A rental firm hires out humanoid robot upper bodies to trade fairs, schools and film sets. It needs a low, self-powered crawler cart base to carry them. Crews load it from vans, drive it over cable covers, wet paving and lawns, and hand it back dirty. Hirers knock it into door frames and turn it on the spot on rough concrete. Worn pieces must be replaceable at the depot with hand tools.

The robot's computer commands the base over USB, and a crew member can drive it by radio. A latching emergency stop must need a separate action before the base moves again.

It is a mid-priced product. The maker is a small robot builder with a machine shop, an assembly bench and an electronics bench. Regional suppliers cast, mould, weld, cut, fold, print, coat and wind for it.

| Need | Target or limit |
|---|---|
| Volume | 100 a year |
| Payload | 80 kg, centred where the maker states |
| Payload mounting (given) | two 20 mm T-slot rails, 6 mm slots for M5 nuts, 520 mm between centres |
| Mounting height | 220 mm at most |
| Length and width | 650 mm at most, each |
| Mass | 30 kg at most |
| Drive power | 200 W rated in total, 24 V |
| Top speed | at least 0.45 m/s |
| Spot turn | full payload, friction 0.6 |
| Ramp | 10° with full payload |
| Sill | 20 mm |
| Clearance between the crawlers | at least 45 mm |
| Running time | 1 h of mixed driving |
| Drives switched off | stops within 200 mm on the level; stands still on the ramp |
| Surroundings | dust and splashes, no immersion |
| Worn ground-contact piece | changed in 15 min |

**Design reasoning**

**What the cart has to push**

1. **Loads.** I estimate the base at 23 kg. With 80 kg on it, the weight is 103 × 9.81 = 1,010 N.
   - The ramp takes 1,010 × sin 10° = 175 N, plus about 50 N to roll (5%): 225 N for both tracks.
   - The spot turn is harder. The bogies' rollers press on the floor 85 mm from the middle on average, and the tracks are 380 mm apart, so scrubbing takes 0.6 × 1,010 × 85 / 380 = 136 N per track. Rolling adds 25 N, so each track needs 161 N.

2. **Ground contact.** Twenty-five links of 12.7 mm chain put 317 mm of track on the floor. A contact of 420 mm would ride more smoothly, but the turn would then need 192 N per track even with the load spread evenly, more than the drive gives continuously.

**Two 100 W drives**

3. **Motor and ratio.** The 200 W is split into two brushless gearmotors of 0.4 N m. At 20:1, each drive shaft gets about 7 N m after losses.
   - On a 19-tooth sprocket of 38.6 mm pitch radius that is 181 N rated. The 10.5 N m peak gives 272 N.
   - At 130 rpm the track runs 130 × 19 × 12.7 mm a minute, or 0.52 m/s.
   - A 15:1 gearhead would give 136 N rated, too little for the turn. A 25:1 gearhead would give 0.42 m/s and fail the speed.

4. **Motors above the track.** A motor in line with the drive shaft saves a chain. Its 80 mm frame would then hang 46 mm above the floor, in the puddles, and its gearhead would carry the track's pull. I raise it to 202 mm and drive down 1:1 by an 05B chain on 15-tooth sprockets. Peak chain pull is 10.5 N m / 19.2 mm = 546 N, against a breaking load of 4.4 kN.

5. **Drive shaft.** C45, with two 6002 bearings on 15 mm journals. The side chain pulls 27.7 mm outside the outer bearing's middle. That bends the journal with 15 N m, or 46 MPa.

**A track that is repaired block by block**

6. **Chain and blocks.** A one-piece rubber belt is quiet, but one torn lug scraps it, and 200 belts a year hardly pay for a large mould. I use 08A roller chain with tabs, and one rubber block on every outer link. That is 90 blocks per cart and 9,000 a year, which pays for a small mould. Each block is cured on a 2 mm steel core held by two M3 screws, so it changes singly.

7. **Bogies.** Rollers fixed to the side plates would put the load on one or two of them at each sill. Instead, four bogies each carry two rollers on a pair of 3 mm stainless rockers.
   - The pivot lies 70 mm from the outer axle and 50 mm from the inner. The end rollers carry 42% of a bogie's load, which eases turning.
   - The end roller can rise 9 mm before its axle meets the side plate. A 20 mm sill takes 8 mm of this, as the bogie tips 9.6° and the frame follows by 2.8°. With 15 mm, a tall load that passes over the rear pivot on a slope would dip the frame 12° instead of 7°. At the front, the track under the idler touches the floor at about 8° in any case.

8. **Rollers.** White acetal, 50 mm in diameter and 58 mm wide. Two treads run on the blocks' backs, above the steel cores. An 18.5 mm groove between them guides the chain. It clears riveted pins but not a spring clip, so the track is closed with a rivet link.

9. **Tension.** In reverse the drive pulls through the idler with 2 × 181 = 362 N. Two die springs of 22.9 N/mm, each compressed 8 mm, hold it with 366 N. They give another 4 mm, to their rated 12 mm, which frees chain for the bogies. At peak torque in reverse, 544 N draws the idler back 3.9 mm; whether the slack chain then stays seated on the drive sprocket is to be tested. Six millimetres of forward travel takes up wear.

**A frame that matches the robot's mounting**

10. **T-slot rails throughout.** A welded frame is stiffer, but a bent member scraps it. The mounting rails are 20 mm T-slot anyway, so the whole frame uses that profile and a bent rail unbolts.
    - The top rails stand 20 mm outside the outer crawler rails, so the payload hardly bends the cross rails.
    - Half the payload at the middle of a 360 mm span gives 392 × 360 / 4 = 35 N m. With a second moment of about 7,000 mm⁴, that is 50 MPa and 0.8 mm of sag.
    - With the payload centred between the bogie pivots, each rear gusset carries 392 × 249 / 360 = 271 N. The gussets' tabs sit in the slots, so friction alone does not hold the rails up.

**Electrics and the stop**

11. **Box.** A stock 230 × 300 × 84 mm gasketed enclosure hangs between the crawlers. No hole passes through its floor. It holds a 25.6 V, 6 Ah lithium iron phosphate battery, two motor drivers, a radio receiver and the control board, whose USB socket the robot's computer reaches through a spare grommet.

12. **Stop.** The red button's closed contact feeds every relay coil. Opening it cuts the drivers' supply; a second set of relays parts each motor from its driver and shorts it through resistors. Only the start button restores drive. A 1 mm rubber gasket under the switch panel and silicone sealant at the box's ends close seams that would let splashes reach these contacts.

13. **Cables.** Each motor's two leads enter a sealed junction box on a slanted brace, and one 8 mm cable runs on to the enclosure. No cable crosses a moving joint.

**Making**

- Rails and switch housing: sawn from aluminium extrusion; ends tapped where needed.
- Side plates, motor plates, rockers: 304 sheet, laser cut, folded where needed. Hangers and braces: coated mild steel.
- Axles, sleeves, housings, hubs, shafts, rollers: turned.
- Chain cases, lids and switch-box ends: printed in PA12, since 100 a year of each pays for no mould.
- Tread blocks moulded; their cores stamped. Switch gasket cut from rubber sheet.
- Bought: gearmotors, chains, sprockets, bearings, springs, enclosure, battery, drivers, switches, brackets.

**Assembly and service**

1. Build each crawler from its inner plate outward: stays, chain guide, drive shaft, idler, outer plate.
2. Bolt on the bench-built bogies; add tension eyes, springs and nuts.
3. Screw all blocks but the last to the open chain, lay it round, rivet it, add the last block, and set the springs to 22 mm.
4. Fit gearmotor and side chain. Slots in the motor plate set its slack. Add case and lid.
5. Join the crawlers by the rear rail, then the cross rails.
6. Fit the switch box, with sealant at its ends and the gasket under its panel, hang in the enclosure, and add the top rails.
7. Fit the battery, then the wiring with its fuse and connectors, and close the lid.

A worn block is reached with an angled key between the bogies. The chain case lifts off over the closed side chain.

**Check against the brief**

| Target | Verdict |
|---|---|
| Volume, 100 a year | met by the processes chosen; only the blocks and their cores need a mould or die |
| Payload, 80 kg | met in the rails, 50 MPa against a yield of about 170 MPa; whole cart to be tested |
| Mounting | met: 20 mm rails, 520 mm apart |
| Mounting height | met: 188 mm of 220 mm |
| Length, width | met: about 581 mm with the idler fully forward; 566 mm; limit 650 mm each |
| Mass | estimated 23 kg; to be weighed |
| Power, speed | met: 2 × 100 W at 24 V; 0.52 m/s against 0.45 m/s |
| Spot turn | met: 161 N needed, 181 N rated |
| Ramp | pull met: 225 N against 362 N; stability with tall loads still open, see below |
| Sill | to be tested |
| Clearance between the crawlers | met: 54 mm under the hanger screws, 45 mm asked |
| Running time | to be tested; 154 Wh at about 100 W gives 1.5 h |
| Drives off | level: about 50 mm estimated, to be tested; ramp: missed |
| Dust and splashes | to be tested, with the switch box's gasket and sealant in place; seals for the bearings, gearmotors and switches must first be specified |
| Knocks against door frames | not shown; the printed chain cases stand out furthest, and whether they take the 14 J of the loaded cart at full speed has to be worked out and tested |
| Depot repair with hand tools | blocks: met, two screws each; the track chain needs a rivet tool, and the track sprocket a bearing puller or a spare shaft ready built |
| Block change | to be timed |
| Mid price | not costed |

**To change before release**

The model does not have these changes yet: it still lacks the brakes and the softened stop.

- There is no holding brake. On the ramp the loaded cart creeps at an estimated 0.1 m/s, so it must not be parked there. Each motor needs a spring-applied brake that holds 175 × 0.0386 / 2 / 20 = 0.17 N m plus a margin. It must grip only after the resistors have slowed the cart, or the two together would stop it harder still. Its room between the motor and the junction box, its wires and its delay circuit on the control board have to be worked out.
- The frame stands on pivots 170 mm apart. On 10°, a payload centred more than 85 / tan 10° = 480 mm above them passes over the lower pivot, and only the base's own weight then keeps that end from dipping. This is about 340 mm above the mounting face. Hard braking lowers the limit: a stop from 0.52 m/s in 50 mm averages 2.7 m/s², which acts on the load like a 15° slope. Pivots far enough apart to cure this would take more than the 20 N per track that the turn leaves. Instead, the end axles meet the side plates after 9 mm, so that the frame rests on the end rollers once it has dipped 7°. On the ramp the load then leans 17°. With the rear downhill, a payload centred more than about 480 mm above the pivots passes over the end rollers too, and again only the base's own weight keeps the cart from tipping over. The end rollers alone do not make such a load safe. The stop must also be softened within the 200 mm allowed. Weaker braking by the resistors lets the cart creep faster, so this needs the holding brakes too. How soft the stop must be, and whether the axles must meet the plates sooner still at the cost of a harder ride over sills, has to be worked out from the tallest robot's centre of mass, braking down the ramp. The height that this allows must be stated for the payload's centre.

**Trade-offs I accept, and one still open**

- The payload's centre belongs 259 mm from the frame's front, not at the middle of the 380 mm rails.
- At a friction of 0.8 a spot turn needs 206 N, which only the peak rating covers.
- Not accepted yet: the gearhead's supplier must confirm 546 N on its shaft, 25 mm from the face, or the shaft needs an outer bearing.
- The rockers beside the tracks are only 27 mm above the floor.
- The motor plates rise to 249 mm behind the mounting rails, so a low adapter must end ahead of them.
- M5 screws that bear on printed nylon take only 0.4 N m and rely on threadlocker.

design.py (build123d, millimetres) builds the pieces and their assembly, and ends with product, the parts list, where each made piece names the folder of its shop programs. Its other words: bodies: what moves as one, the first standing still; joins: how the copies of a body hold; joints: a tree, each at 0 in the pose drawn; stops: copies that meet at the end of a range; couples: gears, screws, belts and cables; rolls: how it runs on the floor; springs: their two ends; cables: drawn only; order: each copy with the way it comes from, and how far; show: about six seconds of the product at work; along: threaded on before the wire is fixed; carries: the load of its use; yearly: how many are made in a year; spec: the ratings, loads, sizes and flows of such a product; drives: what moves each axis; tools: tool points with their payload. Part 1 of 4:

FILE: design.py
"""Crawler cart: two tracked units under a T-slot frame. The front is toward -Y, the robot's left toward +X."""
import functools
import math

from build123d import *


# ---- Frame: profile 20 x 20, slot 6, for M5 slot nuts
RAIL = 20
RAIL_CORNER = 1.2
SLOT, SLOT_MOUTH, LIP = 6, 0.6, 1.6
GROOVE_WIDTH, GROOVE_DEPTH, GROOVE_FLOOR = 12, 6, 5.8
RAIL_CORE = 4.2  # taps to M5
CROSS_LENGTH = 500
SIDE_LENGTH = 380
GAUGE = 380  # between the middles of the tracks
RAIL_SPREAD = 50  # from the middle of a track to each of its rails
PLATE_TOP = 128  # underside of the lowest rails
LOW_Z, CROSS_Z, TOP_Z = (PLATE_TOP + RAIL * (level + 0.5) for level in range(3))
CROSS_Y = (RAIL / 2, SIDE_LENGTH - RAIL / 2)
INNER_X, OUTER_X, TOP_X = GAUGE / 2 - RAIL_SPREAD, GAUGE / 2 + RAIL_SPREAD, (CROSS_LENGTH + RAIL) / 2
REAR_Y = 518
INNER_LENGTH = REAR_Y + RAIL / 2
REAR_LENGTH = 2 * INNER_X - RAIL
END_THREAD = 14  # M5 in a rail's core
END_CAP, FLAT_CAP = 3, 1
BRACKET_WALL = 3
BRACKET_HIGH, BRACKET_LONG = 18, 30
GUSSET = 29
BRACKET_SCREW = 20  # from the corner to the screw in the foot
BRACKET_TAB, SLOT_PLAY = (2.5, 1.2), 0.2  # the tabs that square a bracket in the slots: length and height

# ---- Sheet, clearance holes and standard parts
SHEET, BEND_R = 2, 2
BEND = SHEET + BEND_R  # what a right-angled bend adds to the flat before it
RELIEF = 2
CLEAR = {3: 3.4, 4: 4.5, 5: 5.5, 6: 6.6, 8: 8.4}
CLINCH_HOLE = {3: 4.2, 5: 6.4, 8: 10.5}
CLINCH_BODY = {3: (6.3, 1.5), 5: (8.7, 2), 8: (12.7, 5.5)}
WASHER = {5: (5.3, 10, 1), 6: (6.4, 12, 1.6), 8: (8.4, 16, 1.6)}  # ISO 7089
LOCK_WASHER = {5: (5.1, 9.2, 1.2), 8: (8.1, 14.8, 2)}  # DIN 127 B
BEARING = {6801: (12, 21, 5, 14.9), 6001: (12, 28, 8, 17.1), 6002: (15, 32, 9, 20.4)}  # bore, outside, width, inner ring
SEAT_PRESS, SEAT_SLIP = 0.012, 0.02  # outer rings in aluminium: M7 where they turn, G7 where they stand
CIRCLIP_GROOVE, CIRCLIP_SLOT, CIRCLIP_THICK = 11.5, 1.1, 1  # DIN 471 for a 12 mm shaft
M8_THREAD, M8_DRILL = 17, 6.8  # in the ends of the roller axles and the tie tubes
EDGE = 0.4  # lead-in chamfer of turned pieces

# ---- Track: ISO 606 chain 08A (number 40) with K1 tabs on the outer links
TRACK_PITCH, TRACK_ROLLER, TRACK_INSIDE, TRACK_PLATE, TRACK_HIGH, TRACK_PIN = 12.7, 7.92, 7.95, 1.5, 11.6, 3.97
TRACK_LINKS, GROUND_LINKS, TRACK_TEETH, TOOTH_WIDTH, TRACK_TIPS = 90, 25, 19, 7, 82
TAB_HIGH, TAB_WIDTH, TAB_SPAN, TAB_HOLES = 8, 9.5, 35.6, 25.4
BLOCK_WIDTH, BLOCK_LENGTH, BLOCK_CROWN, BLOCK_EDGE = 70, 23, 13.5, 4
BLOCK_DRAFT, BLOCK_ROUND = 1.5, 1
CORE_WIDTH, CORE_LENGTH, CORE_THICK, CORE_ROUND, CORE_HOLE, CORE_COLLAR = 52, 17, 2, 3, 4, 1.3  # the steel plate in each block, tapped M3, reaches under the rollers' treads
TREAD_SCREW, TREAD_HEAD, TREAD_HEAD_HIGH, HEAD_SUNK = 4, 5, 1.25, 0.05  # M3 with a small head, which seats within the tab
TAB_SINK = 3 + 2 * (TREAD_HEAD_HIGH + HEAD_SUNK)
BLOCK_BACK = TAB_HIGH - TRACK_PLATE  # from the chain's pins to the face that the rollers run on

# ---- Side plates
PLATE_IN = 39  # from the middle of the track
PLATE_OUT = PLATE_IN + SHEET
PLATE_FRONT = 2
FLANGE_SCREWS_Y = (40, 190, 340)
NOSE_Z, NOSE_R, NOSE_END = 44.5, 26, 57
HEM_END_Z, HEM_MID_Z, HEM_START = 53.5, 56, 82  # lower edge over the end rollers and over the middle ones
LOBE_Z, LOBE_FOOT, LOBE_ROOT = 32.5, 12, 32  # lug behind each rocker
TAIL_R, TAIL_TOP = 37, 121
PLATE_ROUND = 8
STAYS = ((75, 90), (129.5, 90), (349, 86), (400, 86))
GUIDE_STAYS = STAYS[1:3]
TIE_BOLT = (251, 95)
SPARE_HOLE, SPARE_D = (355, 94), 4
STAY_D, STAY_THREAD = 10, 16
CLIP_GROOVE, CLIP_THICK = 8, 1  # DIN 6799
GUIDE_THICK, GUIDE_FROM, GUIDE_TO, GUIDE_BOTTOM, GUIDE_GAP = 6, 108, 378, 76, 0.3

# ---- Bogies
PIVOTS_Y = (174, 344)
ARM_LONG, ARM_SHORT, PIVOT_RISE = 70, 50, 5
ROCKER_THICK, ROCKER_GAP, ROCKER_END = 3, 2, 11.5
ROCKER_HUMP, ROCKER_CREST, ROCKER_KNEES = 28, 12, ((26, 19), (-23, 17))
ROCKER_HOLE, ROCKER_HOLE_UP = 8, 17
ROCKER_IN = PLATE_OUT + ROCKER_GAP
ROCKER_OUT = ROCKER_IN + ROCKER_THICK
ROLLER_D, ROLLER_WIDTH, ROLLER_ROUND = 50, 58, 3
ROLLER_GAP, ROLLER_WAIST, ROLLER_BORE, ROLLER_PRESS = 18.5, 16.4, 12.6, 0.1  # the gap clears the riveted pins of an ISO 606 08A chain
ROLLER_RECESS, ROLLER_RECESS_DEPTH = 18.5, 0.5  # behind each bearing, so that the shoulder touches its outer ring only
ROLLER_CHEEK, ROLLER_RELIEF = 39, 38  # diameter and width of the step between the treads, which clears the chain's tabs and screws
ROLLER_MOUTH, ROLLER_FLARE = 20.5, 2  # the groove's mouth is flared, and leads the chain in
SEAT = ROLLER_WIDTH / 2 - BEARING[6801][2]  # from the middle of a roller to its bearings
AXLE_D, AXLE_SLIP, AXLE_EDGE, AXLE_BORE = 12, 0.04, 0.3, 8.2
TIE_D = 14
PIVOT_D, PIVOT_FLANGE, PIVOT_PLAY, END_PLAY = 12, 18, 0.06, 0.2
AXLE_Z = BLOCK_CROWN + ROLLER_D / 2
PIVOT_Z = AXLE_Z + PIVOT_RISE
PIVOT_END = ROCKER_OUT + END_PLAY

# ---- Idlers and tensioners
IDLER_Z = 79
IDLER_THICK, IDLER_CIRCLE = 6, 44
IDLER_TIP, IDLER_TAPER = 3.5, 6  # the teeth's side relief, ISO 606: width at the tips, and height
HUB_D, HUB_BORE, HUB_FLANGE, HUB_FLANGE_THICK, HUB_SEAT = 32, 24, 54, 7, 6
IDLER_FLATS, IDLER_PLAY, SLOT_WIDTH, SLOT_END = 10, 0.5, 10.3, 50  # the axle's flats slide in the slots
# The stroke frees chain for the bogies, and ends at the springs' rated deflection. A chain that has worn past the slack is renewed.
SLACK, STROKE = 6, 4  # the idler's travel forward and back
EYE_D, EYE_THICK, EYE_NOSE, STUD_LENGTH = 16, 3, 9, 36.5
EYE_LUG, STUD_THREAD = 2.8, 15  # the lug cranks the M5 stud into the side plate's plane
NOTCH_Y, NOTCH_WIDTH = 7, 15  # the spring's seat in the side plate's front edge
# Die springs, JIS B 5012 blue, rated to 40% of their free length. A pair holds the idler against the rated pull in reverse.
SPRING_SIZE = 14  # the standard's nominal diameter; the guide has the size of its rod
SPRING_D, SPRING_BORE, SPRING_WIRE, SPRING_COILS, SPRING_LENGTH, SPRING_FREE, SPRING_RATE = 13.5, 7.3, 1.5, 7, 22, 30, 22.9
SPRING_GUIDE_D, SPRING_GUIDE_BORE, SPRING_CAP_D, SPRING_CAP = 7, 5.2, 12, 1
SPRING_Y = NOTCH_Y - SPRING_CAP
STUD_OUT, EYE_IN = PLATE_IN + SHEET / 2, PLATE_OUT + IDLER_PLAY  # from the middle of the track

# ---- Gearmotors: 80 mm frame, four M6 on a 94 mm circle, 15 mm shaft
MOTOR_Y, MOTOR_Z = 425, 202
MOTOR_FRAME, MOTOR_CORNER, MOTOR_CIRCLE, MOTOR_D, MOTOR_PILOT, MOTOR_BOLT = 80, 9, 94, 74, 34, 70
GEAR_FRONT, GEAR_PLATE, GEAR_REAR, MOTOR_FLANGE, MOTOR_CAN = 25, 2, 12, 14, 35
NAME_PANEL, NAME_PANEL_DEPTH = (52, 9), 0.5  # sunk in the flange's front
GEAR_STAGES, LAY_OFFSET = (4, 5), 20
LEADS = ((4, 5), (-4, 5.5))  # height above the motor's axis, diameter
SPACER_THICK, SPACER_FRONT, SPACER_REAR, SPACER_HIGH = 6, 384, 470, 84
MOTOR_PLATE_TOP, MOTOR_PLATE_LOW, MOTOR_PLATE_REAR = 249, 75, 485
MOTOR_PLATE_SHOULDER, MOTOR_PLATE_KNEE = 223, 415
MOTOR_LIP, MOTOR_LIP_END, MOTOR_LIP_SLOPE = 15, 11, 28
MOTOR_SLOT, SHAFT_HOLE = 3, 22  # the slots set the side chain's slack

# ---- Side drive: ISO 606 chain 05B, 1:1
SIDE_PITCH, SIDE_ROLLER, SIDE_INSIDE, SIDE_PLATE, SIDE_HIGH, SIDE_PIN = 8, 5, 3, 0.8, 7.1, 2.31
SIDE_LINKS, SIDE_TEETH, SIDE_TOOTH_WIDTH, SIDE_TIPS = 46, 15, 2.8, 41.7
SIDE_CHAIN_OUT = 60  # from the middle of the track
DRIVE_Z = 86
DRIVE_Y = MOTOR_Y + math.sqrt(((SIDE_LINKS - SIDE_TEETH) / 2 * SIDE_PITCH) ** 2 - (MOTOR_Z - DRIVE_Z) ** 2)
JOURNAL, JOURNAL_PRESS, SLIP = 15, 0.01, 0.03
SHAFT_SEAT, SHAFT_COLLAR, COLLAR_WIDTH, SHAFT_END, CENTRE_HOLE = 20, 24, 6, 76, 4
TRACK_KEY, SIDE_KEY = (6, 20, 3.5, 9), (5, 12, 3, SIDE_CHAIN_OUT + 7)  # DIN 6885 A: width, length, depth in the shaft, middle
TRACK_SET_SCREW, SIDE_SET_SCREW = 12.5, 8  # from the teeth
HOUSING_D, HOUSING_FLOOR, HOUSING_BORE, HOUSING_CIRCLE = 55, 2, 26, 44
SPIGOT_D, SPIGOT_LENGTH, SPIGOT_PLAY = 34, 1.8, 0.2
HOUSING_LENGTH = HOUSING_FLOOR + BEARING[6002][2]
SHOULDER = PLATE_IN - HOUSING_LENGTH - END_PLAY  # the bearings are pressed on the shaft, and float in their housings

# ---- Chain cases, measured outward from the motor plate
CASE_HALF, CASE_TOP, CASE_R, CASE_CORNER = 39, 246, 35.5, 9
CASE_KNEE_Z, CASE_CHIN, CASE_NECK_Z = 152, (416, 75), 201
CASE_DEPTH, LID_THICK, LID_BEVEL, LID_SEAM = 46, 4, 2, 0.7
BOLT_NOTCH = 13  # over the heads of the motor's bolts
CASE_BACK, CASE_WALL = 7, 3
CASE_WINDOW = 49  # the case comes off over the fitted chain, which bares the bolts that set its slack
CHANNELS, CHANNEL_D = (((401, 147), 185), ((431, 72), 215)), 14  # mounting screw, and the way that its channel opens
CASE_SCREWS = (*(at for at, _ in CHANNELS), (MOTOR_Y, 234))  # the third lies under the lid
CASE_NUT_ROOM = 12  # in the motor's spacer
LID_SCREWS = ((397, 232), (454, 232), (420, 93), (497.5, 93))
LID_BOSS, LID_SINK, LID_SINK_D = 9, 2.4, 7
INSERT_D, INSERT_LENGTH = 4, 6

# ---- Electronics box, a stock enclosure 230 x 300 x 84, and its hangers
BOX_Y, BOX_Z = 183, 60
BOX_WIDTH, BOX_LENGTH, BOX_BASE, BOX_LID, BOX_WALL, BOX_CORNER = 230, 300, 60, 24, 3, 7
BOX_POSTS, BOX_POST_D = [(x, y) for x in (-107, 107) for y in (-142, 0, 142)], 14
BOX_BOLTS, BOX_BOSS = [(x, y) for x in (-93, 93) for y in (-113, 113)], 7  # the tray's bosses
BOX_FEET = [(x, y) for x, y in BOX_POSTS if y]  # the hangers are screwed to the corner posts, so that no hole passes through the floor
BOSS_THREAD, POST_THREAD = 5, 12  # blind, M4
GROMMETS = ((-76, 94, 20), (-32, 83, 20), (44, 83, 30), (76, 94, 20))  # x, z, hole
SOCKET, SOCKET_D, SOCKET_HOLES = (4, 87), 24, 26
HANGER_SPAN, HANGER_HALF, HANGER_TOP, HANGER_CHEEK = 322, 125, 166, 64
HANGER_HOLES, HANGER_HOLE_Z, HANGER_HOLE_D = (-104, 0, 104), 156, 7
WINDOW_TOP, WINDOW_HALF, WINDOW_FOOT, WINDOW_ROUND = 122, 84, 112, 8
HANGER_TAB, HANGER_TAB_SCREW, HANGER_NOTCH, HANGER_ROUND, HANGER_FOOT = 32, 44, 10, 8, 36
TRAY_WIDTH, TRAY_LENGTH, TRAY_CORNER = 199, 262, 5
TRAY_Z = BOX_Z + BOX_BOSS
STANDOFF = 10
BOARD_Z = TRAY_Z + STANDOFF
BATTERY, BATTERY_AT = (134, 80, 63), (4, 93)
CRADLE_HIGH, CRADLE_PLAY, CRADLE_CORNER, CRADLE_SCREWS, BATTERY_PAD = 20, 0.5, 8, 80, 3
PAD, RIBBON, RIBBON_X, RIBBON_GRIP = (70, 40), (16, 0.3), 54, 12  # a pull on the ribbon peels the battery off its pad
BOARD, BOARD_AT, BOARD_HOLES, BOARD_THICK, BOARD_CORNER = (160, 90), (5, 256), (150, 80), 1.6, 3
# The board's connectors, from its middle: x, y, height
BOARD_PLUGS = {"battery": (71, -6, 16), "charger": (62, 38, 11), "right supply": (51, -35, 11), "left supply": (63, -35, 11),
               "right signals": (-24, -15, 7), "left signals": (34, -15, 7), "switches": (-35, 37, 7), "receiver": (-59, 37, 7),
               "right phases": (-31, -32, 11), "right motor": (-19, -32, 11), "left phases": (27, -32, 11), "left motor": (39, -32, 11)}
RECEIVER, RECEIVER_AT = (20, 36, 10), (-87, 228)  # clear of the controller's USB socket
DRIVER, DRIVERS_AT, DRIVER_HOLES = (72, 55), ((-50, 178), (32, 178)), (64, 47)

# ---- What hangs in the wiring. Each place is a middle, a heading from +X and a dip.
FUSE_AT = ((28, 263, 108), 5, -5)
FUSE_HOLDER, FUSE_WALL, FUSE_TROUGH = (42, 11, 11), 1.2, 3.5
FUSE_D, FUSE_LENGTH, FUSE_CAP, FUSE_CLIP, FUSE_STOP = 6.3, 32, 6, 0.4, 2  # IEC 60127-2
FUSE_RIBS, FUSE_RIB_PITCH, FUSE_RIB = 11, 3.5, (1.2, 0.6)
FUSE_LATCH, FUSE_LATCH_X, FUSE_HOOK = (5, 1.5, 16), 10, 2
CONNECTORS = {"Hall": (20, 13, 6), "Supply": (24, 11, 7), "Battery": (32, 16.5, 8.5)}  # mated length, width, thickness
CONNECTOR_POLES = {"Hall": (5, 2, 1.2), "Supply": (2, 4, 2.6), "Battery": (2, 8, 3.5)}  # number, pitch, wire
CONNECTORS_AT = {"Hall": [((-56, 178, 109), -125, 20), ((39, 199, 121), -130, 45)], "Supply": [((6, 187, 111), -130, 15)], "Battery": [((26, 169, 110), 15, -15)]}
CONNECTOR_WALL, CONNECTOR_GRIP, CONNECTOR_LATCH = 0.8, 7, 4

# ---- Braces and junction boxes
BRACE_X, BRACE_SPLAY = 114, 30  # where the brace meets the rear rail, and its angle to the tracks
BRACE_TOP, BRACE_CREST, BRACE_NOSE_Z, BRACE_ROUND = 223, 72, 180, 6
BRACE_HEEL_Z, BRACE_KEEL = 107, (82, 75)
BRACE_REAR_SCREW, BRACE_REAR_END, BRACE_REAR_WIDE, BRACE_FRONT_SCREW, BRACE_FRONT_END = 123.5, 129.5, 137, 27, 16
JUNCTION_AT, JUNCTION_TILT = (101.5, 194), 30  # middle of the upper foot, along the brace and above the floor
JUNCTION, JUNCTION_SCREWS, FOOT_THICK = (76, 84, 23), (78, 100), 1.2
JUNCTION_SEAM_UP, JUNCTION_SEAM = 5, 0.8  # between its base and its cover
CABLE_D, TIE_X = 8, 12
TIE_Y = 463  # the switch cable's second tie

# ---- Switch box: 16 mm controls in 16.2 holes, gland M16
SWITCH_LENGTH, SWITCH_WIDTH, SWITCH_HIGH, SWITCH_WALL = 124, 40, 38, 2
SWITCH_GASKET = 1  # between the housing and its panel
SWITCH_GROOVES, SWITCH_GROOVE = (8, 31), (2, 0.5)
SWITCH_END, SWITCH_SKIRT, SWITCH_FOOT, SWITCH_FOOT_SCREW = 4, 6, 22, 11
SWITCH_FOOT_THICK, SWITCH_FOOT_SINK = 6, 9.5
SWITCH_LUG, SWITCH_SCREW_X, SWITCH_PILOT = (12, 12, 7.5), 56, 2.2
SELECTOR_X, START_X, STOP_X, CONTROL_HOLE = -38, -13, 31, 16.2
GLAND_UP, GLAND_HOLE, GLAND_LENGTH = 20, 16.4, 27
SWITCH_Z = LOW_Z + RAIL / 2
PANEL_Z = SWITCH_Z + SWITCH_HIGH + SWITCH_GASKET + SHEET

UPWARD = (Align.CENTER, Align.CENTER, Align.MIN)
DOWNWARD = (Align.CENTER, Align.CENTER, Align.MAX)


# ================================================================ Geometry that several pieces use
def polar(r, degrees):
    return Vector(r * math.cos(math.radians(degrees)), r * math.sin(math.radians(degrees)))


def tangent(point, centre, r, side):
    """Where a line from the point touches the circle; side 1 is anticlockwise from the point."""
    reach = Vector(point) - Vector(centre)
    return Vector(centre) + polar(r, math.degrees(math.atan2(reach.Y, reach.X) + side * math.acos(r / reach.length)))


def corners(sketch, *points):
    return [sketch.vertices().sort_by_distance(Vector(point))[0] for point in points]


def section(*points):
    """Half the section of a turned piece, from points (radius, z)."""
    return Plane.XZ * Face(Wire.make_polygon(points))


def fold(sheet, start, end, angle):
    """A bend that leaves the sheet to the left of the line from start to end, and the plane of the flange beyond it."""
    start, end, up = sheet.from_local_coords(start), sheet.from_local_coords(end), sheet.z_dir
    along = (end - start).normalized()
    axis = Axis(start + up * (BEND if angle > 0 else -BEND_R), along * math.copysign(1, angle))
    bend = Solid.revolve(Face(Wire.make_polygon([start, end, end + up * SHEET, start + up * SHEET])), abs(angle), axis)
    return bend, Plane(axis.position + (start - axis.position).rotate(axis, abs(angle)), along, up.rotate(axis, abs(angle)))


def pitch_radius(pitch, teeth):
    return pitch / 2 / math.sin(math.pi / teeth) if teeth else 0


def chain_legs(wheels, pitch):
    """The runs and wraps of a chain that goes anticlockwise round wheels (y, z, teeth), where 0 teeth is a corner.
    Each leg is its length in pitches, the wheel that it starts on, the heading there and the turn that it makes."""
    pairs = list(zip(wheels, wheels[1:] + wheels[:1]))
    runs = []
    for a, b in pairs:
        span, step = math.dist(a[:2], b[:2]), pitch_radius(pitch, a[2]) - pitch_radius(pitch, b[2])
        runs.append((math.sqrt(span ** 2 - step ** 2) / pitch, math.degrees(math.atan2(b[1] - a[1], b[0] - a[0]) + math.asin(step / span))))
    legs = []
    for (a, b), (length, heading), (_, onward) in zip(pairs, runs, runs[1:] + runs[:1]):
        turn = (onward - heading) % 360
        legs += [(length, a, heading, 0), (b[2] * turn / 360, b, heading, turn)]
    return legs


def chain_pins(wheels, pitch, first=0):
    """Where the pins lie, starting so many pitches along the first run."""
    pins, ahead = [], first
    for length, (y, z, teeth), heading, turn in chain_legs(wheels, pitch):
        while ahead < length - 1e-4:
            on_wheel = Vector(y, z) + polar(pitch_radius(pitch, teeth), heading - 90 + turn * ahead / length)
            pins.append(on_wheel if turn else on_wheel + polar(ahead * pitch, heading))
            ahead += 1
        ahead -= length
    return pins


def chain_links(pins):
    """Each link's place, with its Y pointing out of the loop."""
    return [Location((p + q) / 2, (0, 0, math.degrees(math.atan2(p.Y - q.Y, p.X - q.X)))) for p, q in zip(pins, pins[1:] + pins[:1])]


def gap_angle(pins, wheel, pitch, near):
    """The angle of the tooth gap that is nearest to the one given, on a wheel that the chain lies on."""
    centre = Vector(wheel[:2])
    seated = min(pins, key=lambda pin: abs((pin - centre).length - pitch_radius(pitch, wheel[2]))) - centre
    return near + math.remainder(math.degrees(math.atan2(seated.Y, seated.X)) - near, 360 / wheel[2])


def track_wheels(idler_y):
    middle, half, z = sum(PIVOTS_Y) / 2, GROUND_LINKS * TRACK_PITCH / 2, BLOCK_CROWN + BLOCK_BACK
    return [(middle - half, z, 0), (middle + half, z, 0), (DRIVE_Y, DRIVE_Z, TRACK_TEETH), (idler_y, IDLER_Z, TRACK_TEETH)]


def taut_idler():
    """How far forward the springs draw the idler before the track is taut."""
    y = SLOT_END
    for _ in range(20):
        y += (sum(leg[0] for leg in chain_legs(track_wheels(y), TRACK_PITCH)) - TRACK_LINKS) * TRACK_PITCH / 2
    return y


IDLER_Y = taut_idler()
TRACK_WHEELS = track_wheels(IDLER_Y)
TRACK_PINS = chain_pins(TRACK_WHEELS, TRACK_PITCH)
DRIVE_SPIN, IDLER_SPIN = (gap_angle(TRACK_PINS, wheel, TRACK_PITCH, 110) for wheel in TRACK_WHEELS[2:])
SIDE_WHEELS = [(DRIVE_Y, DRIVE_Z, SIDE_TEETH), (MOTOR_Y, MOTOR_Z, SIDE_TEETH)]
SIDE_PINS = chain_pins(SIDE_WHEELS, SIDE_PITCH, (DRIVE_SPIN - chain_legs(SIDE_WHEELS, SIDE_PITCH)[0][2] + 90) * SIDE_TEETH / 360 % 1)
MOTOR_SPIN = gap_angle(SIDE_PINS, SIDE_WHEELS[1], SIDE_PITCH, -70)
IDLER_END = HUB_SEAT + BEARING[6001][2]
IDLER_BOLTS = [polar(IDLER_CIRCLE / 2, 90 * k) for k in range(4)]
HOUSING_BOLTS = [polar(HOUSING_CIRCLE / 2, 45 + 90 * k) for k in range(4)]
MOTOR_BOLTS = [polar(MOTOR_CIRCLE / 2, 45 + 90 * k) for k in range(4)]
DRIVE, MOTOR = Vector(DRIVE_Y, DRIVE_Z), Vector(MOTOR_Y, MOTOR_Z)


def tooth_gap(pitch, roller, teeth, tips):
    """One gap of an ISO 606 sprocket, on +X: a roller's seat and two flanks."""
    seat, flank, half = 0.505 * roller + 0.05, 0.12 * roller * (teeth + 2), 70 - 45 / teeth
    pin = Vector(pitch_radius(pitch, teeth), 0)
    joint, pole = pin + polar(seat, 180 - half), pin + polar(seat + flank, 180 - half)
    r = tips / 2 + 0.3
    tip = polar(r, math.degrees(math.atan2(pole.Y, pole.X) - math.acos((pole.length ** 2 + r ** 2 - flank ** 2) / (2 * pole.length * r))))
    with BuildSketch() as gap:
        with BuildLine():
            ThreePointArc(joint, pin - (seat, 0), (joint.X, -joint.Y))
            RadiusArc(joint, tip, -flank)
            RadiusArc((joint.X, -joint.Y), (tip.X, -tip.Y), flank)
            Polyline(tip, (r + 1, tip.Y), (r + 1, -tip.Y), (tip.X, -tip.Y))
        make_face()
    return gap.sketch


# ================================================================ Frame
def rail_outline():
    """The profile's corners, anticlockwise: (x, y, radius)."""
    face, lip, floor = RAIL / 2, RAIL / 2 - LIP, RAIL / 2 - GROOVE_DEPTH
    half = [(SLOT / 2 + SLOT_MOUTH, face), (SLOT / 2, face - SLOT_MOUTH), (SLOT / 2, lip), (GROOVE_WIDTH / 2, lip),
            (GROOVE_WIDTH / 2, floor + (GROOVE_WIDTH - GROOVE_FLOOR) / 2), (GROOVE_FLOOR / 2, floor)]
    side = [(face, face, RAIL_CORNER), *((x, y, 0) for x, y in half), *((-x, y, 0) for x, y in reversed(half))]
    return [(x * c - y * s, x * s + y * c, r) for c, s in ((1, 0), (0, 1), (-1, 0), (0, -1)) for x, y, r in side]


def rail(length):
    with BuildPart() as bar:
        with BuildSketch() as profile:
            Polygon(*[(x, y) for x, y, _ in rail_outline()], align=None)
            fillet(corners(profile, *[(x, y) for x, y, r in rail_outline() if r]), RAIL_CORNER)
            Circle(RAIL_CORE / 2, mode=Mode.SUBTRACT)
        extrude(amount=length)
    return bar.part


def make_side_rail():
    with BuildPart() as bar:
        add(rail(SIDE_LENGTH))
        with Locations((0, 0, SIDE_LENGTH)):  # M5 for the motor plate's lip
            Cylinder(5 / 2, END_THREAD, align=DOWNWARD, mode=Mode.SUBTRACT)
    return bar.part


def make_cross_rail():
    return rail(CROSS_LENGTH)


def make_inner_rail():
    with BuildPart() as bar:
        add(rail(INNER_LENGTH))
        with Locations((0, 0, REAR_Y)):  # a key passes here to the rear rail's screw, whose head lies in the inner slot
            Cylinder(CLEAR[5] / 2, RAIL, rotation=(0, 90, 0), mode=Mode.SUBTRACT)
    return bar.part


def make_rear_rail():
    with BuildPart() as bar:
        add(rail(REAR_LENGTH))
        with Locations((0, 0, END_THREAD / 2), (0, 0, REAR_LENGTH - END_THREAD / 2)):
            Cylinder(5 / 2, END_THREAD, mode=Mode.SUBTRACT)  # M5
    return bar.part


# ================================================================ Crawler unit
# Plates are drawn with the cart's Y along X and its Z along Y; their flanges rise along Z.
def make_side_plate_left():
    top, flange_end = PLATE_TOP - BEND, SIDE_LENGTH - PLATE_FRONT
    front, rear = PIVOTS_Y
    nose, chin = (PLATE_FRONT, NOSE_Z), (DRIVE_Y - TAIL_R + 5, HEM_END_Z)
    hem = [(NOSE_END, NOSE_Z), (HEM_START, HEM_END_Z), (front - LOBE_ROOT, HEM_END_Z), (front - LOBE_FOOT, LOBE_Z), (front + LOBE_FOOT, LOBE_Z),
           (front + LOBE_ROOT, HEM_MID_Z), (rear - LOBE_ROOT, HEM_MID_Z), (rear - LOBE_FOOT, LOBE_Z), (rear + LOBE_FOOT, LOBE_Z), (rear + LOBE_ROOT, HEM_END_Z)]
    heel, tail = (DRIVE_Y + TAIL_R, DRIVE_Z - TAIL_R), (DRIVE_Y + TAIL_R, TAIL_TOP)
    with BuildSketch() as slot:  # its front end has the axle's curve
        with Locations((IDLER_Y - SLACK, IDLER_Z)):
            Circle((AXLE_D - AXLE_SLIP) / 2)
            Rectangle(AXLE_D, SLOT_WIDTH, mode=Mode.INTERSECT)
            Rectangle(SLOT_END - IDLER_Y + SLACK, SLOT_WIDTH, align=(Align.MIN, Align.CENTER))
        with Locations((SLOT_END, IDLER_Z)):
            Circle(SLOT_WIDTH / 2)
            Rectangle(SLOT_END, CLEAR[5], align=(Align.MAX, Align.CENTER))  # the stud's way to the spring
        with Locations((NOTCH_Y, IDLER_Z)):
            RectangleRounded(NOTCH_Y, NOTCH_WIDTH, SHEET / 2, align=(Align.MAX, Align.CENTER))
    with BuildPart() as plate:
        with BuildSketch() as web:
            Polygon(nose, *hem, chin, (chin[0] + 20, heel[1]), heel, tail, (flange_end, TAIL_TOP), (flange_end, top), (PLATE_FRONT, top), align=None)
            fillet(corners(web, nose), NOSE_R)
            fillet(corners(web, heel, tail), TAIL_R - 2 * RELIEF)
            fillet(corners(web, *hem, chin, (chin[0] + 20, heel[1])), PLATE_ROUND)
            add(slot.sketch, mode=Mode.SUBTRACT)
            with Locations(TIE_BOLT):
                Circle(CLEAR[8] / 2, mode=Mode.SUBTRACT)
            with Locations(*[(y, PIVOT_Z) for y in PIVOTS_Y]):
                Circle(CLINCH_HOLE[8] / 2, mode=Mode.SUBTRACT)
            with Locations(*STAYS, *[DRIVE + at for at in HOUSING_BOLTS]):
                Circle(CLEAR[5] / 2, mode=Mode.SUBTRACT)
            with Locations(DRIVE):
                Circle((SPIGOT_D + SPIGOT_PLAY) / 2, mode=Mode.SUBTRACT)
            with Locations(CASE_SCREWS[1]):
                Circle(CLINCH_HOLE[5] / 2, mode=Mode.SUBTRACT)
            with Locations(SPARE_HOLE):
                Circle(SPARE_D / 2, mode=Mode.SUBTRACT)
        extrude(amount=SHEET)
        bend, flange = fold(Plane.XY, (PLATE_FRONT, top), (flange_end, top), 90)  # under the rail
        add(bend)
        with BuildSketch(flange):
            Rectangle(flange_end - PLATE_FRONT, RAIL_SPREAD + RAIL / 2 - PLATE_IN - BEND, align=Align.MIN)
            with Locations(*[(y - PLATE_FRONT, RAIL_SPREAD - PLATE_IN - BEND) for y in FLANGE_SCREWS_Y]):
                Circle(CLEAR[5] / 2, mode=Mode.SUBTRACT)
        extrude(amount=SHEET)
    return plate.part


def make_side_plate_right():
    with BuildPart() as plate:
        add(mirror(make_side_plate_left(), Plane.XY, mode=Mode.PRIVATE))
    return plate.part


def make_motor_plate_left():
    root, high = SIDE_LENGTH + BEND, MOTOR_PLATE_TOP - MOTOR_PLATE_LOW
    knee, shoulder, peak = (MOTOR_PLATE_KNEE, MOTOR_PLATE_LOW), (DRIVE_Y + TAIL_R, MOTOR_PLATE_SHOULDER), (MOTOR_PLATE_REAR, MOTOR_PLATE_TOP)
    with BuildPart() as plate:
        with BuildSketch() as web:
            with BuildLine():
                Polyline(DRIVE + (TAIL_R, 0), shoulder, peak, (root, MOTOR_PLATE_TOP), (root, MOTOR_PLATE_LOW), knee, tangent(knee, DRIVE, TAIL_R, 1))
                ThreePointArc(tangent(knee, DRIVE, TAIL_R, 1), DRIVE - (0, TAIL_R), DRIVE + (TAIL_R, 0))
            make_face()
            fillet(corners(web, knee, shoulder), PLATE_ROUND)
            fillet(corners(web, peak), 2)
            with Locations(*[MOTOR + at for at in MOTOR_BOLTS]):
                SlotCenterToCenter(MOTOR_SLOT, CLEAR[6], rotation=90, mode=Mode.SUBTRACT)
            with Locations(MOTOR, DRIVE):
                Circle(SHAFT_HOLE / 2, mode=Mode.SUBTRACT)
            with Locations(STAYS[-1], CASE_SCREWS[1], *[DRIVE + at for at in HOUSING_BOLTS]):
                Circle(CLEAR[5] / 2, mode=Mode.SUBTRACT)
            with Locations(*CASE_SCREWS[::2]):
                Circle(CLINCH_HOLE[5] / 2, mode=Mode.SUBTRACT)
        extrude(amount=SHEET)
        bend, lip = fold(Plane.XY, (root, MOTOR_PLATE_LOW), (root, MOTOR_PLATE_TOP), 90)
        add(bend)
        with BuildSketch(lip):
            Polygon((0, 0), (high, 0), (high, MOTOR_LIP_END), (high - MOTOR_LIP_SLOPE, MOTOR_LIP), (MOTOR_LIP_SLOPE, MOTOR_LIP), (0, MOTOR_LIP_END), align=None)
            with Locations((LOW_Z - MOTOR_PLATE_LOW, RAIL_SPREAD - PLATE_OUT - BEND)):  # screwed to the end of the outer rail
                Circle(CLEAR[5] / 2, mode=Mode.SUBTRACT)
        extrude(amount=SHEET)
    return plate.part


def make_motor_plate_right():
    with BuildPart() as plate:
        add(mirror(make_motor_plate_left(), Plane.XY, mode=Mode.PRIVATE))
    return plate.part


def make_motor_spacer():
    with BuildPart() as spacer:
        with BuildSketch() as plate:
            with Locations(((SPACER_FRONT + SPACER_REAR) / 2 - MOTOR_Y, 0)):
                RectangleRounded(SPACER_REAR - SPACER_FRONT, SPACER_HIGH, 1)
            Circle(MOTOR_PILOT / 2 + 0.15, mode=Mode.SUBTRACT)
            with Locations(*MOTOR_BOLTS):
                Circle(CLEAR[6] / 2, mode=Mode.SUBTRACT)
            with GridLocations(0, 2 * (CASE_SCREWS[2][1] - MOTOR_Z), 1, 2):  # above and below, so that it fits either side
                Circle(CASE_NUT_ROOM / 2, mode=Mode.SUBTRACT)
        extrude(amount=SPACER_THICK)
    return spacer.part


def make_rocker():
    far, near = Vector(ARM_LONG, -PIVOT_RISE), Vector(-ARM_SHORT, -PIVOT_RISE)
    ridge = [ROCKER_KNEES[0], (ROCKER_CREST, ROCKER_HUMP), (-ROCKER_CREST, ROCKER_HUMP), ROCKER_KNEES[1]]
    far_top, near_top = tangent(ridge[0], far, ROCKER_END, -1), tangent(ridge[-1], near, ROCKER_END, 1)
    with BuildPart() as rocker:
        with BuildSketch() as plate:
            with BuildLine():
                Polyline(far_top, *ridge, near_top)
                ThreePointArc(near_top, near - (ROCKER_END, 0), near - (0, ROCKER_END))
                Line(near - (0, ROCKER_END), far - (0, ROCKER_END))
                ThreePointArc(far - (0, ROCKER_END), far + (ROCKER_END, 0), far_top)
            make_face()
            fillet(corners(plate, *ridge), ROCKER_END)
            Circle(PIVOT_D / 2, mode=Mode.SUBTRACT)  # reamed H7
            with Locations(far, near):
                Circle(CLEAR[8] / 2, mode=Mode.SUBTRACT)
            with Locations((0, ROCKER_HOLE_UP)):
                Circle(ROCKER_HOLE / 2, mode=Mode.SUBTRACT)
        extrude(amount=ROCKER_THICK)
    return rocker.part


def make_road_roller():
    """Its two treads run on the blocks' rubber, and the cheeks between them guide the chain."""
    seat, depth = (BEARING[6801][1] - ROLLER_PRESS) / 2, ROLLER_WIDTH / 2 - SEAT
    flank = [(ROLLER_WAIST / 2, ROLLER_GAP / 2), (ROLLER_CHEEK / 2 - ROLLER_FLARE, ROLLER_GAP / 2), (ROLLER_CHEEK / 2, ROLLER_MOUTH / 2),
             (ROLLER_CHEEK / 2, ROLLER_RELIEF / 2), (ROLLER_D, ROLLER_RELIEF / 2)]
    with BuildPart() as roller:
        Cylinder(ROLLER_D / 2, ROLLER_WIDTH)
        fillet(roller.edges().filter_by(GeomType.CIRCLE), ROLLER_ROUND)
        revolve(section(*flank, *[(r, -z) for r, z in reversed(flank)]), Axis.Z, mode=Mode.SUBTRACT)  # the chain passes here
        Cylinder(ROLLER_BORE / 2, ROLLER_WIDTH, mode=Mode.SUBTRACT)
        with Locations((0, 0, SEAT + depth / 2), (0, 0, -SEAT - depth / 2)):
            Cylinder(seat, depth, mode=Mode.SUBTRACT)  # bearing 6801
            Cylinder(ROLLER_RECESS / 2, depth + 2 * ROLLER_RECESS_DEPTH, mode=Mode.SUBTRACT)
        mouths = roller.edges().filter_by(GeomType.CIRCLE).filter_by(lambda e: abs(e.radius - seat) < 0.01 and abs(e.center().Z) > SEAT + 1)
        chamfer(mouths, EDGE)
    return roller.part


def sleeve(bore, *steps):
    """A turned sleeve along Z from 0: steps are (diameter, length); both ends have a lead-in, outside and in the bore."""
    with BuildPart() as piece:
        z = 0
        for d, length in steps:
            with Locations((0, 0, z)):
                Cylinder(d / 2, length, align=UPWARD)
            z += length
        Cylinder(bore / 2, z, align=UPWARD, mode=Mode.SUBTRACT)
        rims = piece.edges().filter_by(GeomType.CIRCLE).group_by(Axis.Z)
        chamfer(rims[0] + rims[-1], EDGE / 2)
    return piece.part


def circlip_from(bearings_end):
    """From the middle of an axle to its circlips, which leave the bearings a little end play."""
    return bearings_end + END_PLAY / 2


def axle(half, bearings_end):
    """A ground bar along Z, with a groove for a circlip outside each bearing."""
    near, far = circlip_from(bearings_end) + CIRCLIP_THICK - CIRCLIP_SLOT, circlip_from(bearings_end) + CIRCLIP_THICK
    with BuildPart() as bar:
        Cylinder((AXLE_D - AXLE_SLIP) / 2, 2 * half)
        chamfer(bar.edges().filter_by(GeomType.CIRCLE), AXLE_EDGE)
        for way in (-1, 1):
            revolve(section((CIRCLIP_GROOVE / 2, way * near), (AXLE_D, way * near), (AXLE_D, way * far), (CIRCLIP_GROOVE / 2, way * far)), Axis.Z, mode=Mode.SUBTRACT)
    return bar.part


def make_roller_axle():
    """Solid; a bolt draws each end against its rocker, and no bearing lies in their clamp."""
    with BuildPart() as bar:
        add(axle(ROCKER_IN, ROLLER_WIDTH / 2))
        with Locations(*[Plane((0, 0, way * ROCKER_IN), z_dir=(0, 0, way)) for way in (-1, 1)]):
            Cylinder(8 / 2, M8_THREAD, align=DOWNWARD, mode=Mode.SUBTRACT)  # M8
            Cylinder(M8_DRILL / 2, M8_THREAD + 4, align=DOWNWARD, mode=Mode.SUBTRACT)
    return bar.part


def make_idler_axle():
    """The bolt clamps both eyes on its ends, clear of the side plates. The flats' shoulders keep it between them."""
    half, shoulder = PLATE_OUT + IDLER_PLAY, PLATE_IN - END_PLAY
    with BuildPart() as bar:
        add(axle(half, IDLER_END))
        Cylinder(AXLE_BORE / 2, 2 * half, mode=Mode.SUBTRACT)
        with Locations((0, 0, shoulder + SHEET), (0, 0, -shoulder - SHEET)):
            with GridLocations(0, IDLER_FLATS + SHEET, 1, 2):
                Box(AXLE_D, SHEET, 2 * SHEET, mode=Mode.SUBTRACT)
    return bar.part


def make_tie_tube():
    with BuildPart() as tube:
        Cylinder(TIE_D / 2, 2 * PLATE_IN)
        chamfer(tube.edges().filter_by(GeomType.CIRCLE), EDGE)
        Cylinder(M8_DRILL / 2, 2 * PLATE_IN, mode=Mode.SUBTRACT)
        with Locations((0, 0, PLATE_IN - M8_THREAD / 2), (0, 0, M8_THREAD / 2 - PLATE_IN)):
            Cylinder(8 / 2, M8_THREAD, mode=Mode.SUBTRACT)  # M8
    return tube.part


def make_pivot_sleeve():
    """The bolt clamps the sleeve to the side plate, and the rocker turns on it. Nothing crosses the track here, so the chain can rise over a stone."""
    return sleeve(AXLE_BORE, (PIVOT_FLANGE, ROCKER_GAP - END_PLAY), (PIVOT_D - PIVOT_PLAY, ROCKER_THICK + 2 * END_PLAY))


def make_spring_guide():
    """Its flange seats the spring on the side plate's edge. The stud slides in it, and the nut's washer meets it at the end of the stroke."""
    return sleeve(SPRING_GUIDE_BORE, (SPRING_CAP_D, SPRING_CAP), (SPRING_GUIDE_D, SPRING_LENGTH - STROKE))


CLIP_FROM = GUIDE_THICK / 2 + 0.1  # from the middle of a stay to each clip's groove
CLIP_TO = CLIP_FROM + CLIP_THICK + 0.05


def make_stay():
    with BuildPart() as stay:
        Cylinder(STAY_D / 2, 2 * PLATE_IN)
        chamfer(stay.edges().filter_by(GeomType.CIRCLE), EDGE)
        for way in (-1, 1):
            revolve(section((CLIP_GROOVE / 2, way * CLIP_FROM), (STAY_D, way * CLIP_FROM), (STAY_D, way * CLIP_TO), (CLIP_GROOVE / 2, way * CLIP_TO)),
                    Axis.Z, mode=Mode.SUBTRACT)
            with Locations(Plane((0, 0, way * PLATE_IN), z_dir=(0, 0, way))):
                Cylinder(5 / 2, STAY_THREAD, align=DOWNWARD, mode=Mode.SUBTRACT)  # M5
                Cylinder(4.2 / 2, STAY_THREAD + 3, align=DOWNWARD, mode=Mode.SUBTRACT)
    return stay.part


def make_chain_guide():
    """Carries the upper run by its rollers."""
    def under(y):
        z = IDLER_Z + (DRIVE_Z - IDLER_Z) * (y - IDLER_Y) / (DRIVE_Y - IDLER_Y)
        return y, z + pitch_radius(TRACK_PITCH, TRACK_TEETH) - TRACK_ROLLER / 2 - GUIDE_GAP

    with BuildPart() as guide:
        with BuildSketch() as blade:
            Polygon((GUIDE_FROM, GUIDE_BOTTOM), (GUIDE_TO, GUIDE_BOTTOM), under(GUIDE_TO), under(GUIDE_FROM), align=None)
            fillet(blade.vertices(), 15)
            with Locations(*GUIDE_STAYS):
                Circle(STAY_D / 2 + 0.15, mode=Mode.SUBTRACT)
            with Locations(TIE_BOLT):
                Circle(TIE_D / 2 + 0.3, mode=Mode.SUBTRACT)
        extrude(amount=GUIDE_THICK)
    return guide.part


def idler_blank():
    gap = tooth_gap(TRACK_PITCH, TRACK_ROLLER, TRACK_TEETH, TRACK_TIPS)
    with BuildPart() as idler:
        with BuildSketch():
            Circle(TRACK_TIPS / 2)
            with PolarLocations(0, TRACK_TEETH):
                add(gap, mode=Mode.SUBTRACT)
            Circle((HUB_D + SPIGOT_PLAY) / 2, mode=Mode.SUBTRACT)
            with Locations(*IDLER_BOLTS):
                Circle(CLEAR[5] / 2, mode=Mode.SUBTRACT)
        extrude(amount=IDLER_THICK)
    return idler.part


def make_idler():
    """Its teeth taper on both sides, and find a chain that a turn has pushed aside."""
    blank, tips, relief = idler_blank(), TRACK_TIPS / 2, (IDLER_THICK - IDLER_TIP) / 2
    with BuildPart() as idler:
        add(blank)
        for face, way in ((0, 1), (IDLER_THICK, -1)):
            revolve(section((tips - IDLER_TAPER, face), (tips + IDLER_TAPER, face), (tips + IDLER_TAPER, face + 2 * way * relief)), Axis.Z, mode=Mode.SUBTRACT)
    return idler.part


def make_idler_hub():
    """Z = 0 is the middle of the track; the toothed plate lies on the flange."""
    seat, face, back = (BEARING[6001][1] - SEAT_PRESS) / 2, -IDLER_THICK / 2, -IDLER_THICK / 2 - HUB_FLANGE_THICK
    end = [(HUB_BORE / 2, HUB_SEAT), (seat, HUB_SEAT), (seat, IDLER_END - EDGE), (seat + EDGE, IDLER_END), (HUB_D / 2 - EDGE, IDLER_END), (HUB_D / 2, IDLER_END - EDGE)]
    flange = [(HUB_D / 2, face), (HUB_FLANGE / 2, face), (HUB_FLANGE / 2, back), (HUB_D / 2, back)]
    with BuildPart() as hub:
        revolve(section(*end, *flange, *[(r, -z) for r, z in reversed(end)]), Axis.Z)
        with Locations(*[at + (0, 0, face) for at in IDLER_BOLTS]):
            Cylinder(5 / 2, HUB_FLANGE_THICK, align=DOWNWARD, mode=Mode.SUBTRACT)  # M5
    return hub.part


JOURNAL_END = SHOULDER + BEARING[6002][2]
# Each step of the drive shaft, from its inner end outward: diameter, from, to. Z = 0 is the middle of the track.
SHAFT_STEPS = [(JOURNAL + JOURNAL_PRESS, -JOURNAL_END - 1, -SHOULDER), (SHAFT_SEAT - SLIP, -SHOULDER, -TOOTH_WIDTH / 2 - COLLAR_WIDTH),
               (SHAFT_COLLAR, -TOOTH_WIDTH / 2 - COLLAR_WIDTH, -TOOTH_WIDTH / 2), (SHAFT_SEAT - SLIP, -TOOTH_WIDTH / 2, SHOULDER),
               (JOURNAL + JOURNAL_PRESS, SHOULDER, JOURNAL_END + 1), (JOURNAL - SLIP, JOURNAL_END + 1, SHAFT_END)]
SHAFT_KEYS = ((SHAFT_SEAT, TRACK_KEY), (JOURNAL, SIDE_KEY))


def make_drive_shaft():
    with BuildPart() as shaft:
        for d, start, end in SHAFT_STEPS:
            with Locations((0, 0, start)):
                Cylinder(d / 2, end - start, align=UPWARD)
        rims = shaft.edges().filter_by(GeomType.CIRCLE)
        chamfer(rims.group_by(Axis.Z)[0] + rims.group_by(Axis.Z)[-1] + rims.filter_by(lambda e: e.radius > JOURNAL / 2 + 1 and abs(abs(e.center().Z) - SHOULDER) < 0.01), EDGE)
        with Locations((0, 0, SHAFT_END)):  # for the tailstock, 60 degrees
            Cone(0, CENTRE_HOLE / 2, CENTRE_HOLE / 2 * math.sqrt(3), align=DOWNWARD, mode=Mode.SUBTRACT)
        for d, (width, length, depth, middle) in SHAFT_KEYS:
            with BuildSketch(Plane.YZ.offset(d / 2 - depth)):
                with Locations((0, middle)):
                    SlotOverall(length, width, rotation=90)
            extrude(amount=depth, mode=Mode.SUBTRACT)
    return shaft.part


def make_bearing_housing():
    """Z = 0 lies on the side plate, and the spigot points into it."""
    seat = (BEARING[6002][1] + SEAT_SLIP) / 2
    with BuildPart() as housing:
        revolve(section((HOUSING_BORE / 2, SPIGOT_LENGTH), (SPIGOT_D / 2 - EDGE, SPIGOT_LENGTH), (SPIGOT_D / 2, SPIGOT_LENGTH - EDGE), (SPIGOT_D / 2, 0),
                        (HOUSING_D / 2, 0), (HOUSING_D / 2, EDGE - HOUSING_LENGTH), (HOUSING_D / 2 - EDGE, -HOUSING_LENGTH), (seat + EDGE, -HOUSING_LENGTH),
                        (seat, EDGE - HOUSING_LENGTH), (seat, -HOUSING_FLOOR), (HOUSING_BORE / 2, -HOUSING_FLOOR)), Axis.Z)
        with Locations(*HOUSING_BOLTS):
            Cylinder(5 / 2, HOUSING_LENGTH, align=DOWNWARD, mode=Mode.SUBTRACT)  # M5
    return housing.part


CROWN_R = ((BLOCK_WIDTH / 2) ** 2 + (BLOCK_CROWN - BLOCK_EDGE) ** 2) / (2 * (BLOCK_CROWN - BLOCK_EDGE))


def tread_body():
    """The block's outside. Z = 0 is its back, X lies across the track."""
    with BuildPart() as body:
        with BuildSketch():
            RectangleRounded(BLOCK_WIDTH, BLOCK_LENGTH, 2 * BLOCK_ROUND)
        extrude(amount=BLOCK_CROWN + 1, taper=BLOCK_DRAFT)
        with Locations((0, 0, BLOCK_CROWN - CROWN_R)):
            Cylinder(CROWN_R, 2 * BLOCK_LENGTH, rotation=(90, 0, -90), mode=Mode.INTERSECT)
        fillet(body.faces().sort_by(Axis.Z)[-1].edges(), BLOCK_ROUND)
    return body.part


def make_tread_core():
    """It lies on the chain's tabs, so that the screws clamp steel on steel. Z = 0 is the block's back."""
    with BuildPart() as core:
        with BuildSketch(Plane.XY.offset(TRACK_PLATE)):
            RectangleRounded(CORE_WIDTH, CORE_LENGTH, CORE_ROUND)
            Circle(CORE_HOLE / 2, mode=Mode.SUBTRACT)  # the rubber keys into it
        extrude(amount=CORE_THICK)
        with Locations((-TAB_HOLES / 2, 0, TRACK_PLATE), (TAB_HOLES / 2, 0, TRACK_PLATE)):
            Cylinder((3 + CORE_THICK) / 2, CORE_THICK + CORE_COLLAR, align=UPWARD)
            Cylinder(3 / 2, CORE_THICK + CORE_COLLAR, align=UPWARD, mode=Mode.SUBTRACT)  # M3
    return core.part


def tab_recess():
    """The chain's tabs lie flush in it."""
    return Box(TAB_SPAN + 0.4, TAB_WIDTH + 0.2, TRACK_PLATE, align=UPWARD)


def screw_room():
    """The core's threads stay clear of rubber."""
    with BuildPart() as room:
        with GridLocations(TAB_HOLES, 0, 2, 1):
            Cylinder(3 / 2, TRACK_PLATE + CORE_THICK + CORE_COLLAR, align=UPWARD)
    return room.part


def make_tread_block():
    body, hollows = tread_body(), [make_tread_core(), tab_recess(), screw_room()]
    with BuildPart() as block:
        add(body)
        add(hollows, mode=Mode.SUBTRACT)
    return block.part


# ================================================================ Chain cases
@functools.cache
def case_outline():
    rear, front = MOTOR_Y + CASE_HALF, MOTOR_Y - CASE_HALF
    neck, knee, top = (rear, CASE_NECK_Z), (front, CASE_KNEE_Z), [(rear, CASE_TOP), (front, CASE_TOP)]
    lower, upper = tangent(CASE_CHIN, DRIVE, CASE_R, 1), tangent(neck, DRIVE, CASE_R, -1)
    with BuildSketch() as outline:
        with BuildLine():
            Polyline(upper, neck, *top, knee, CASE_CHIN, lower)
            ThreePointArc(lower, DRIVE - (0, CASE_R), upper)
        make_face()
        fillet(corners(outline, *top, CASE_CHIN), CASE_CORNER)
        fillet(corners(outline, neck, knee), 3 * CASE_CORNER)
    return outline.sketch


def case_channels(grow=0):
    """Open channels down the case's front, through which a key reaches the mounting screws."""
    with BuildSketch() as channels:
        for at, way in CHANNELS:
            SlotCenterPoint(Vector(at) + polar(CHANNEL_D, way), at, CHANNEL_D + 2 * grow)
    return channels.sketch

def case_room():
    outline, walls = case_outline(), case_channels(CASE_WALL)
    with BuildSketch() as room:
        add(outline)
        offset(amount=-CASE_WALL)
        add(walls, mode=Mode.SUBTRACT)
    return room.sketch


def bolt_notches(grow=0):
    with BuildSketch() as notches:
        with Locations(*[MOTOR + at for at in MOTOR_BOLTS]):
            RectangleRounded(BOLT_NOTCH + 2 * grow, BOLT_NOTCH + MOTOR_SLOT + 2 * grow, 1 + grow)
    return notches.sketch


def make_chain_case_left():
    """Its rim lies on the motor plate all round, and passes inside the notches for the motor's bolts."""
    outline, room, channels, notches, notch_walls = case_outline(), case_room(), case_channels(), bolt_notches(), bolt_notches(CASE_WALL)
    with BuildPart() as case:
        extrude(outline, CASE_DEPTH, dir=(0, 0, 1))
        extrude(Plane.XY.offset(CASE_BACK + CASE_WALL) * room, CASE_DEPTH, dir=(0, 0, 1), mode=Mode.SUBTRACT)
        extrude(Plane.XY.offset(CASE_BACK + CASE_WALL) * channels, CASE_DEPTH, dir=(0, 0, 1), mode=Mode.SUBTRACT)
        with BuildSketch():  # hollow behind, over the screw heads
            add(room)
            add(notch_walls, mode=Mode.SUBTRACT)
        extrude(amount=CASE_BACK, dir=(0, 0, 1), mode=Mode.SUBTRACT)
        extrude(notches, CASE_BACK + 1, dir=(0, 0, 1), mode=Mode.SUBTRACT)
        with Locations(*CASE_SCREWS):  # feet
            Cylinder(CHANNEL_D / 2 - 1, CASE_BACK + 1, align=UPWARD)
            Cylinder(CLEAR[5] / 2, CASE_BACK + CASE_WALL, align=UPWARD, mode=Mode.SUBTRACT)
        with BuildSketch():
            SlotCenterPoint((MOTOR + DRIVE) / 2, MOTOR, CASE_WINDOW)
        extrude(amount=CASE_BACK + CASE_WALL, mode=Mode.SUBTRACT)
        with Locations(*[(y, z, CASE_DEPTH) for y, z in LID_SCREWS]):  # posts for the lid's inserts
            Cylinder(LID_BOSS / 2, CASE_DEPTH - CASE_BACK - CASE_WALL, align=DOWNWARD)
            Cylinder(INSERT_D / 2, INSERT_LENGTH + 2, align=DOWNWARD, mode=Mode.SUBTRACT)
    return case.part


def make_chain_case_right():
    with BuildPart() as case:
        add(mirror(make_chain_case_left(), Plane.XY, mode=Mode.PRIVATE))
    return case.part


def make_case_lid_left():
    """Its bevel runs on round the channels, and a smaller one marks the seam to the case."""
    outline, channels, mouths = case_outline(), case_channels(), case_channels(LID_BEVEL)
    with BuildPart() as lid:
        extrude(outline, LID_THICK, dir=(0, 0, 1))
        chamfer(lid.faces().sort_by(Axis.Z)[-1].edges(), LID_BEVEL)
        chamfer(lid.faces().sort_by(Axis.Z)[0].edges(), LID_SEAM)
        extrude(channels, LID_THICK, dir=(0, 0, 1), mode=Mode.SUBTRACT)
        extrude(Plane.XY.offset(LID_THICK) * mouths, LID_BEVEL, dir=(0, 0, -1), taper=45, mode=Mode.SUBTRACT)
        with Locations(*[(y, z, LID_THICK) for y, z in LID_SCREWS]):
            CounterBoreHole(CLEAR[3] / 2, LID_SINK_D / 2, LID_SINK)
    return lid.part


def make_case_lid_right():
    with BuildPart() as lid:
        add(mirror(make_case_lid_left(), Plane.XY, mode=Mode.PRIVATE))
    return lid.part


# ================================================================ Hangers, tray and board
def make_box_hanger():
    """The end wall lies in XY, with the cart's height along Y; the cheeks rise along Z."""
    root, low, seat = HANGER_HALF - BEND, BOX_Z + BEND_R, LOW_Z + RAIL / 2 - BEND_R
    tab_from, tab_long = HANGER_CHEEK - HANGER_TAB, INNER_X + RAIL / 2 - HANGER_HALF - BEND_R
    window = [(-WINDOW_HALF, WINDOW_TOP), (WINDOW_HALF, WINDOW_TOP)]
    bolt_x, bolt_y = BOX_FEET[-1]
    with BuildPart() as hanger:
        with BuildSketch() as wall:  # one half, mirrored at the end
            Polygon((0, WINDOW_TOP), window[1], (WINDOW_FOOT, low), (root, low), (root, HANGER_TOP), (0, HANGER_TOP), align=None)
            fillet(corners(wall, window[1]), WINDOW_ROUND)
            with Locations(*[(x, HANGER_HOLE_Z) for x in HANGER_HOLES]):
                Circle(HANGER_HOLE_D / 2, mode=Mode.SUBTRACT)
        extrude(amount=SHEET)
        bend, cheek = fold(Plane.XY, (root, HANGER_TOP), (root, low), 90)
        add(bend)
        shoulder, bottom, notch = HANGER_TOP - seat, HANGER_TOP - low, tab_from - HANGER_NOTCH
        with BuildSketch(cheek):  # X runs down from the top edge
            with BuildLine():
                Polyline((shoulder + 2, tab_from), (shoulder, tab_from), (shoulder, HANGER_CHEEK), (bottom, HANGER_CHEEK), (bottom, 0), (0, 0), (0, notch - shoulder))
                RadiusArc((0, notch - shoulder), (shoulder, notch), shoulder)
                Line((shoulder, notch), (shoulder + 2, notch))
                RadiusArc((shoulder + 2, notch), (shoulder + 2, tab_from), -HANGER_NOTCH / 2)
            make_face()
        extrude(amount=SHEET)
        bend, tab = fold(cheek, (shoulder, tab_from), (shoulder, HANGER_CHEEK), -90)  # over the inner rail
        add(bend)
        with BuildSketch(tab) as ear:
            Rectangle(HANGER_TAB, tab_long, align=Align.MIN)
            fillet(ear.vertices().group_by(Axis.Y)[-1], HANGER_ROUND)
            with Locations((HANGER_TAB_SCREW - tab_from, tab_long - RAIL / 2)):
                Circle(CLEAR[5] / 2, mode=Mode.SUBTRACT)
        extrude(amount=SHEET)
        bend, foot = fold(cheek, (bottom, HANGER_CHEEK), (bottom, RELIEF), 90)  # under the box
        add(bend)
        with BuildSketch(foot) as sole:
            Rectangle(HANGER_CHEEK - RELIEF, HANGER_FOOT, align=Align.MIN)
            fillet(sole.vertices().group_by(Axis.Y)[-1], HANGER_ROUND)
            with Locations((HANGER_CHEEK + BEND - HANGER_SPAN / 2 + bolt_y, root - bolt_x)):
                Circle(CLEAR[4] / 2, mode=Mode.SUBTRACT)
        extrude(amount=SHEET)
        mirror(about=Plane.YZ)
    return hanger.part


def grid(centre, pitches):
    return [(centre[0] + i * pitches[0] / 2, centre[1] + j * pitches[1] / 2) for i in (-1, 1) for j in (-1, 1)]


STANDOFFS = [*grid(BOARD_AT, BOARD_HOLES), *(at for centre in DRIVERS_AT for at in grid(centre, DRIVER_HOLES))]
CRADLE_BOLTS = [(BATTERY_AT[0] + way * CRADLE_SCREWS / 2, BATTERY_AT[1]) for way in (-1, 1)]


def make_tray():
    with BuildPart() as tray:
        with BuildSketch():
            RectangleRounded(TRAY_WIDTH, TRAY_LENGTH, TRAY_CORNER)
            with Locations(*BOX_BOLTS):
                Circle(CLEAR[4] / 2, mode=Mode.SUBTRACT)
            with Locations(*[(x, y - BOX_Y) for x, y in STANDOFFS + CRADLE_BOLTS]):
                Circle(CLINCH_HOLE[3] / 2, mode=Mode.SUBTRACT)
        extrude(amount=SHEET)
    return tray.part
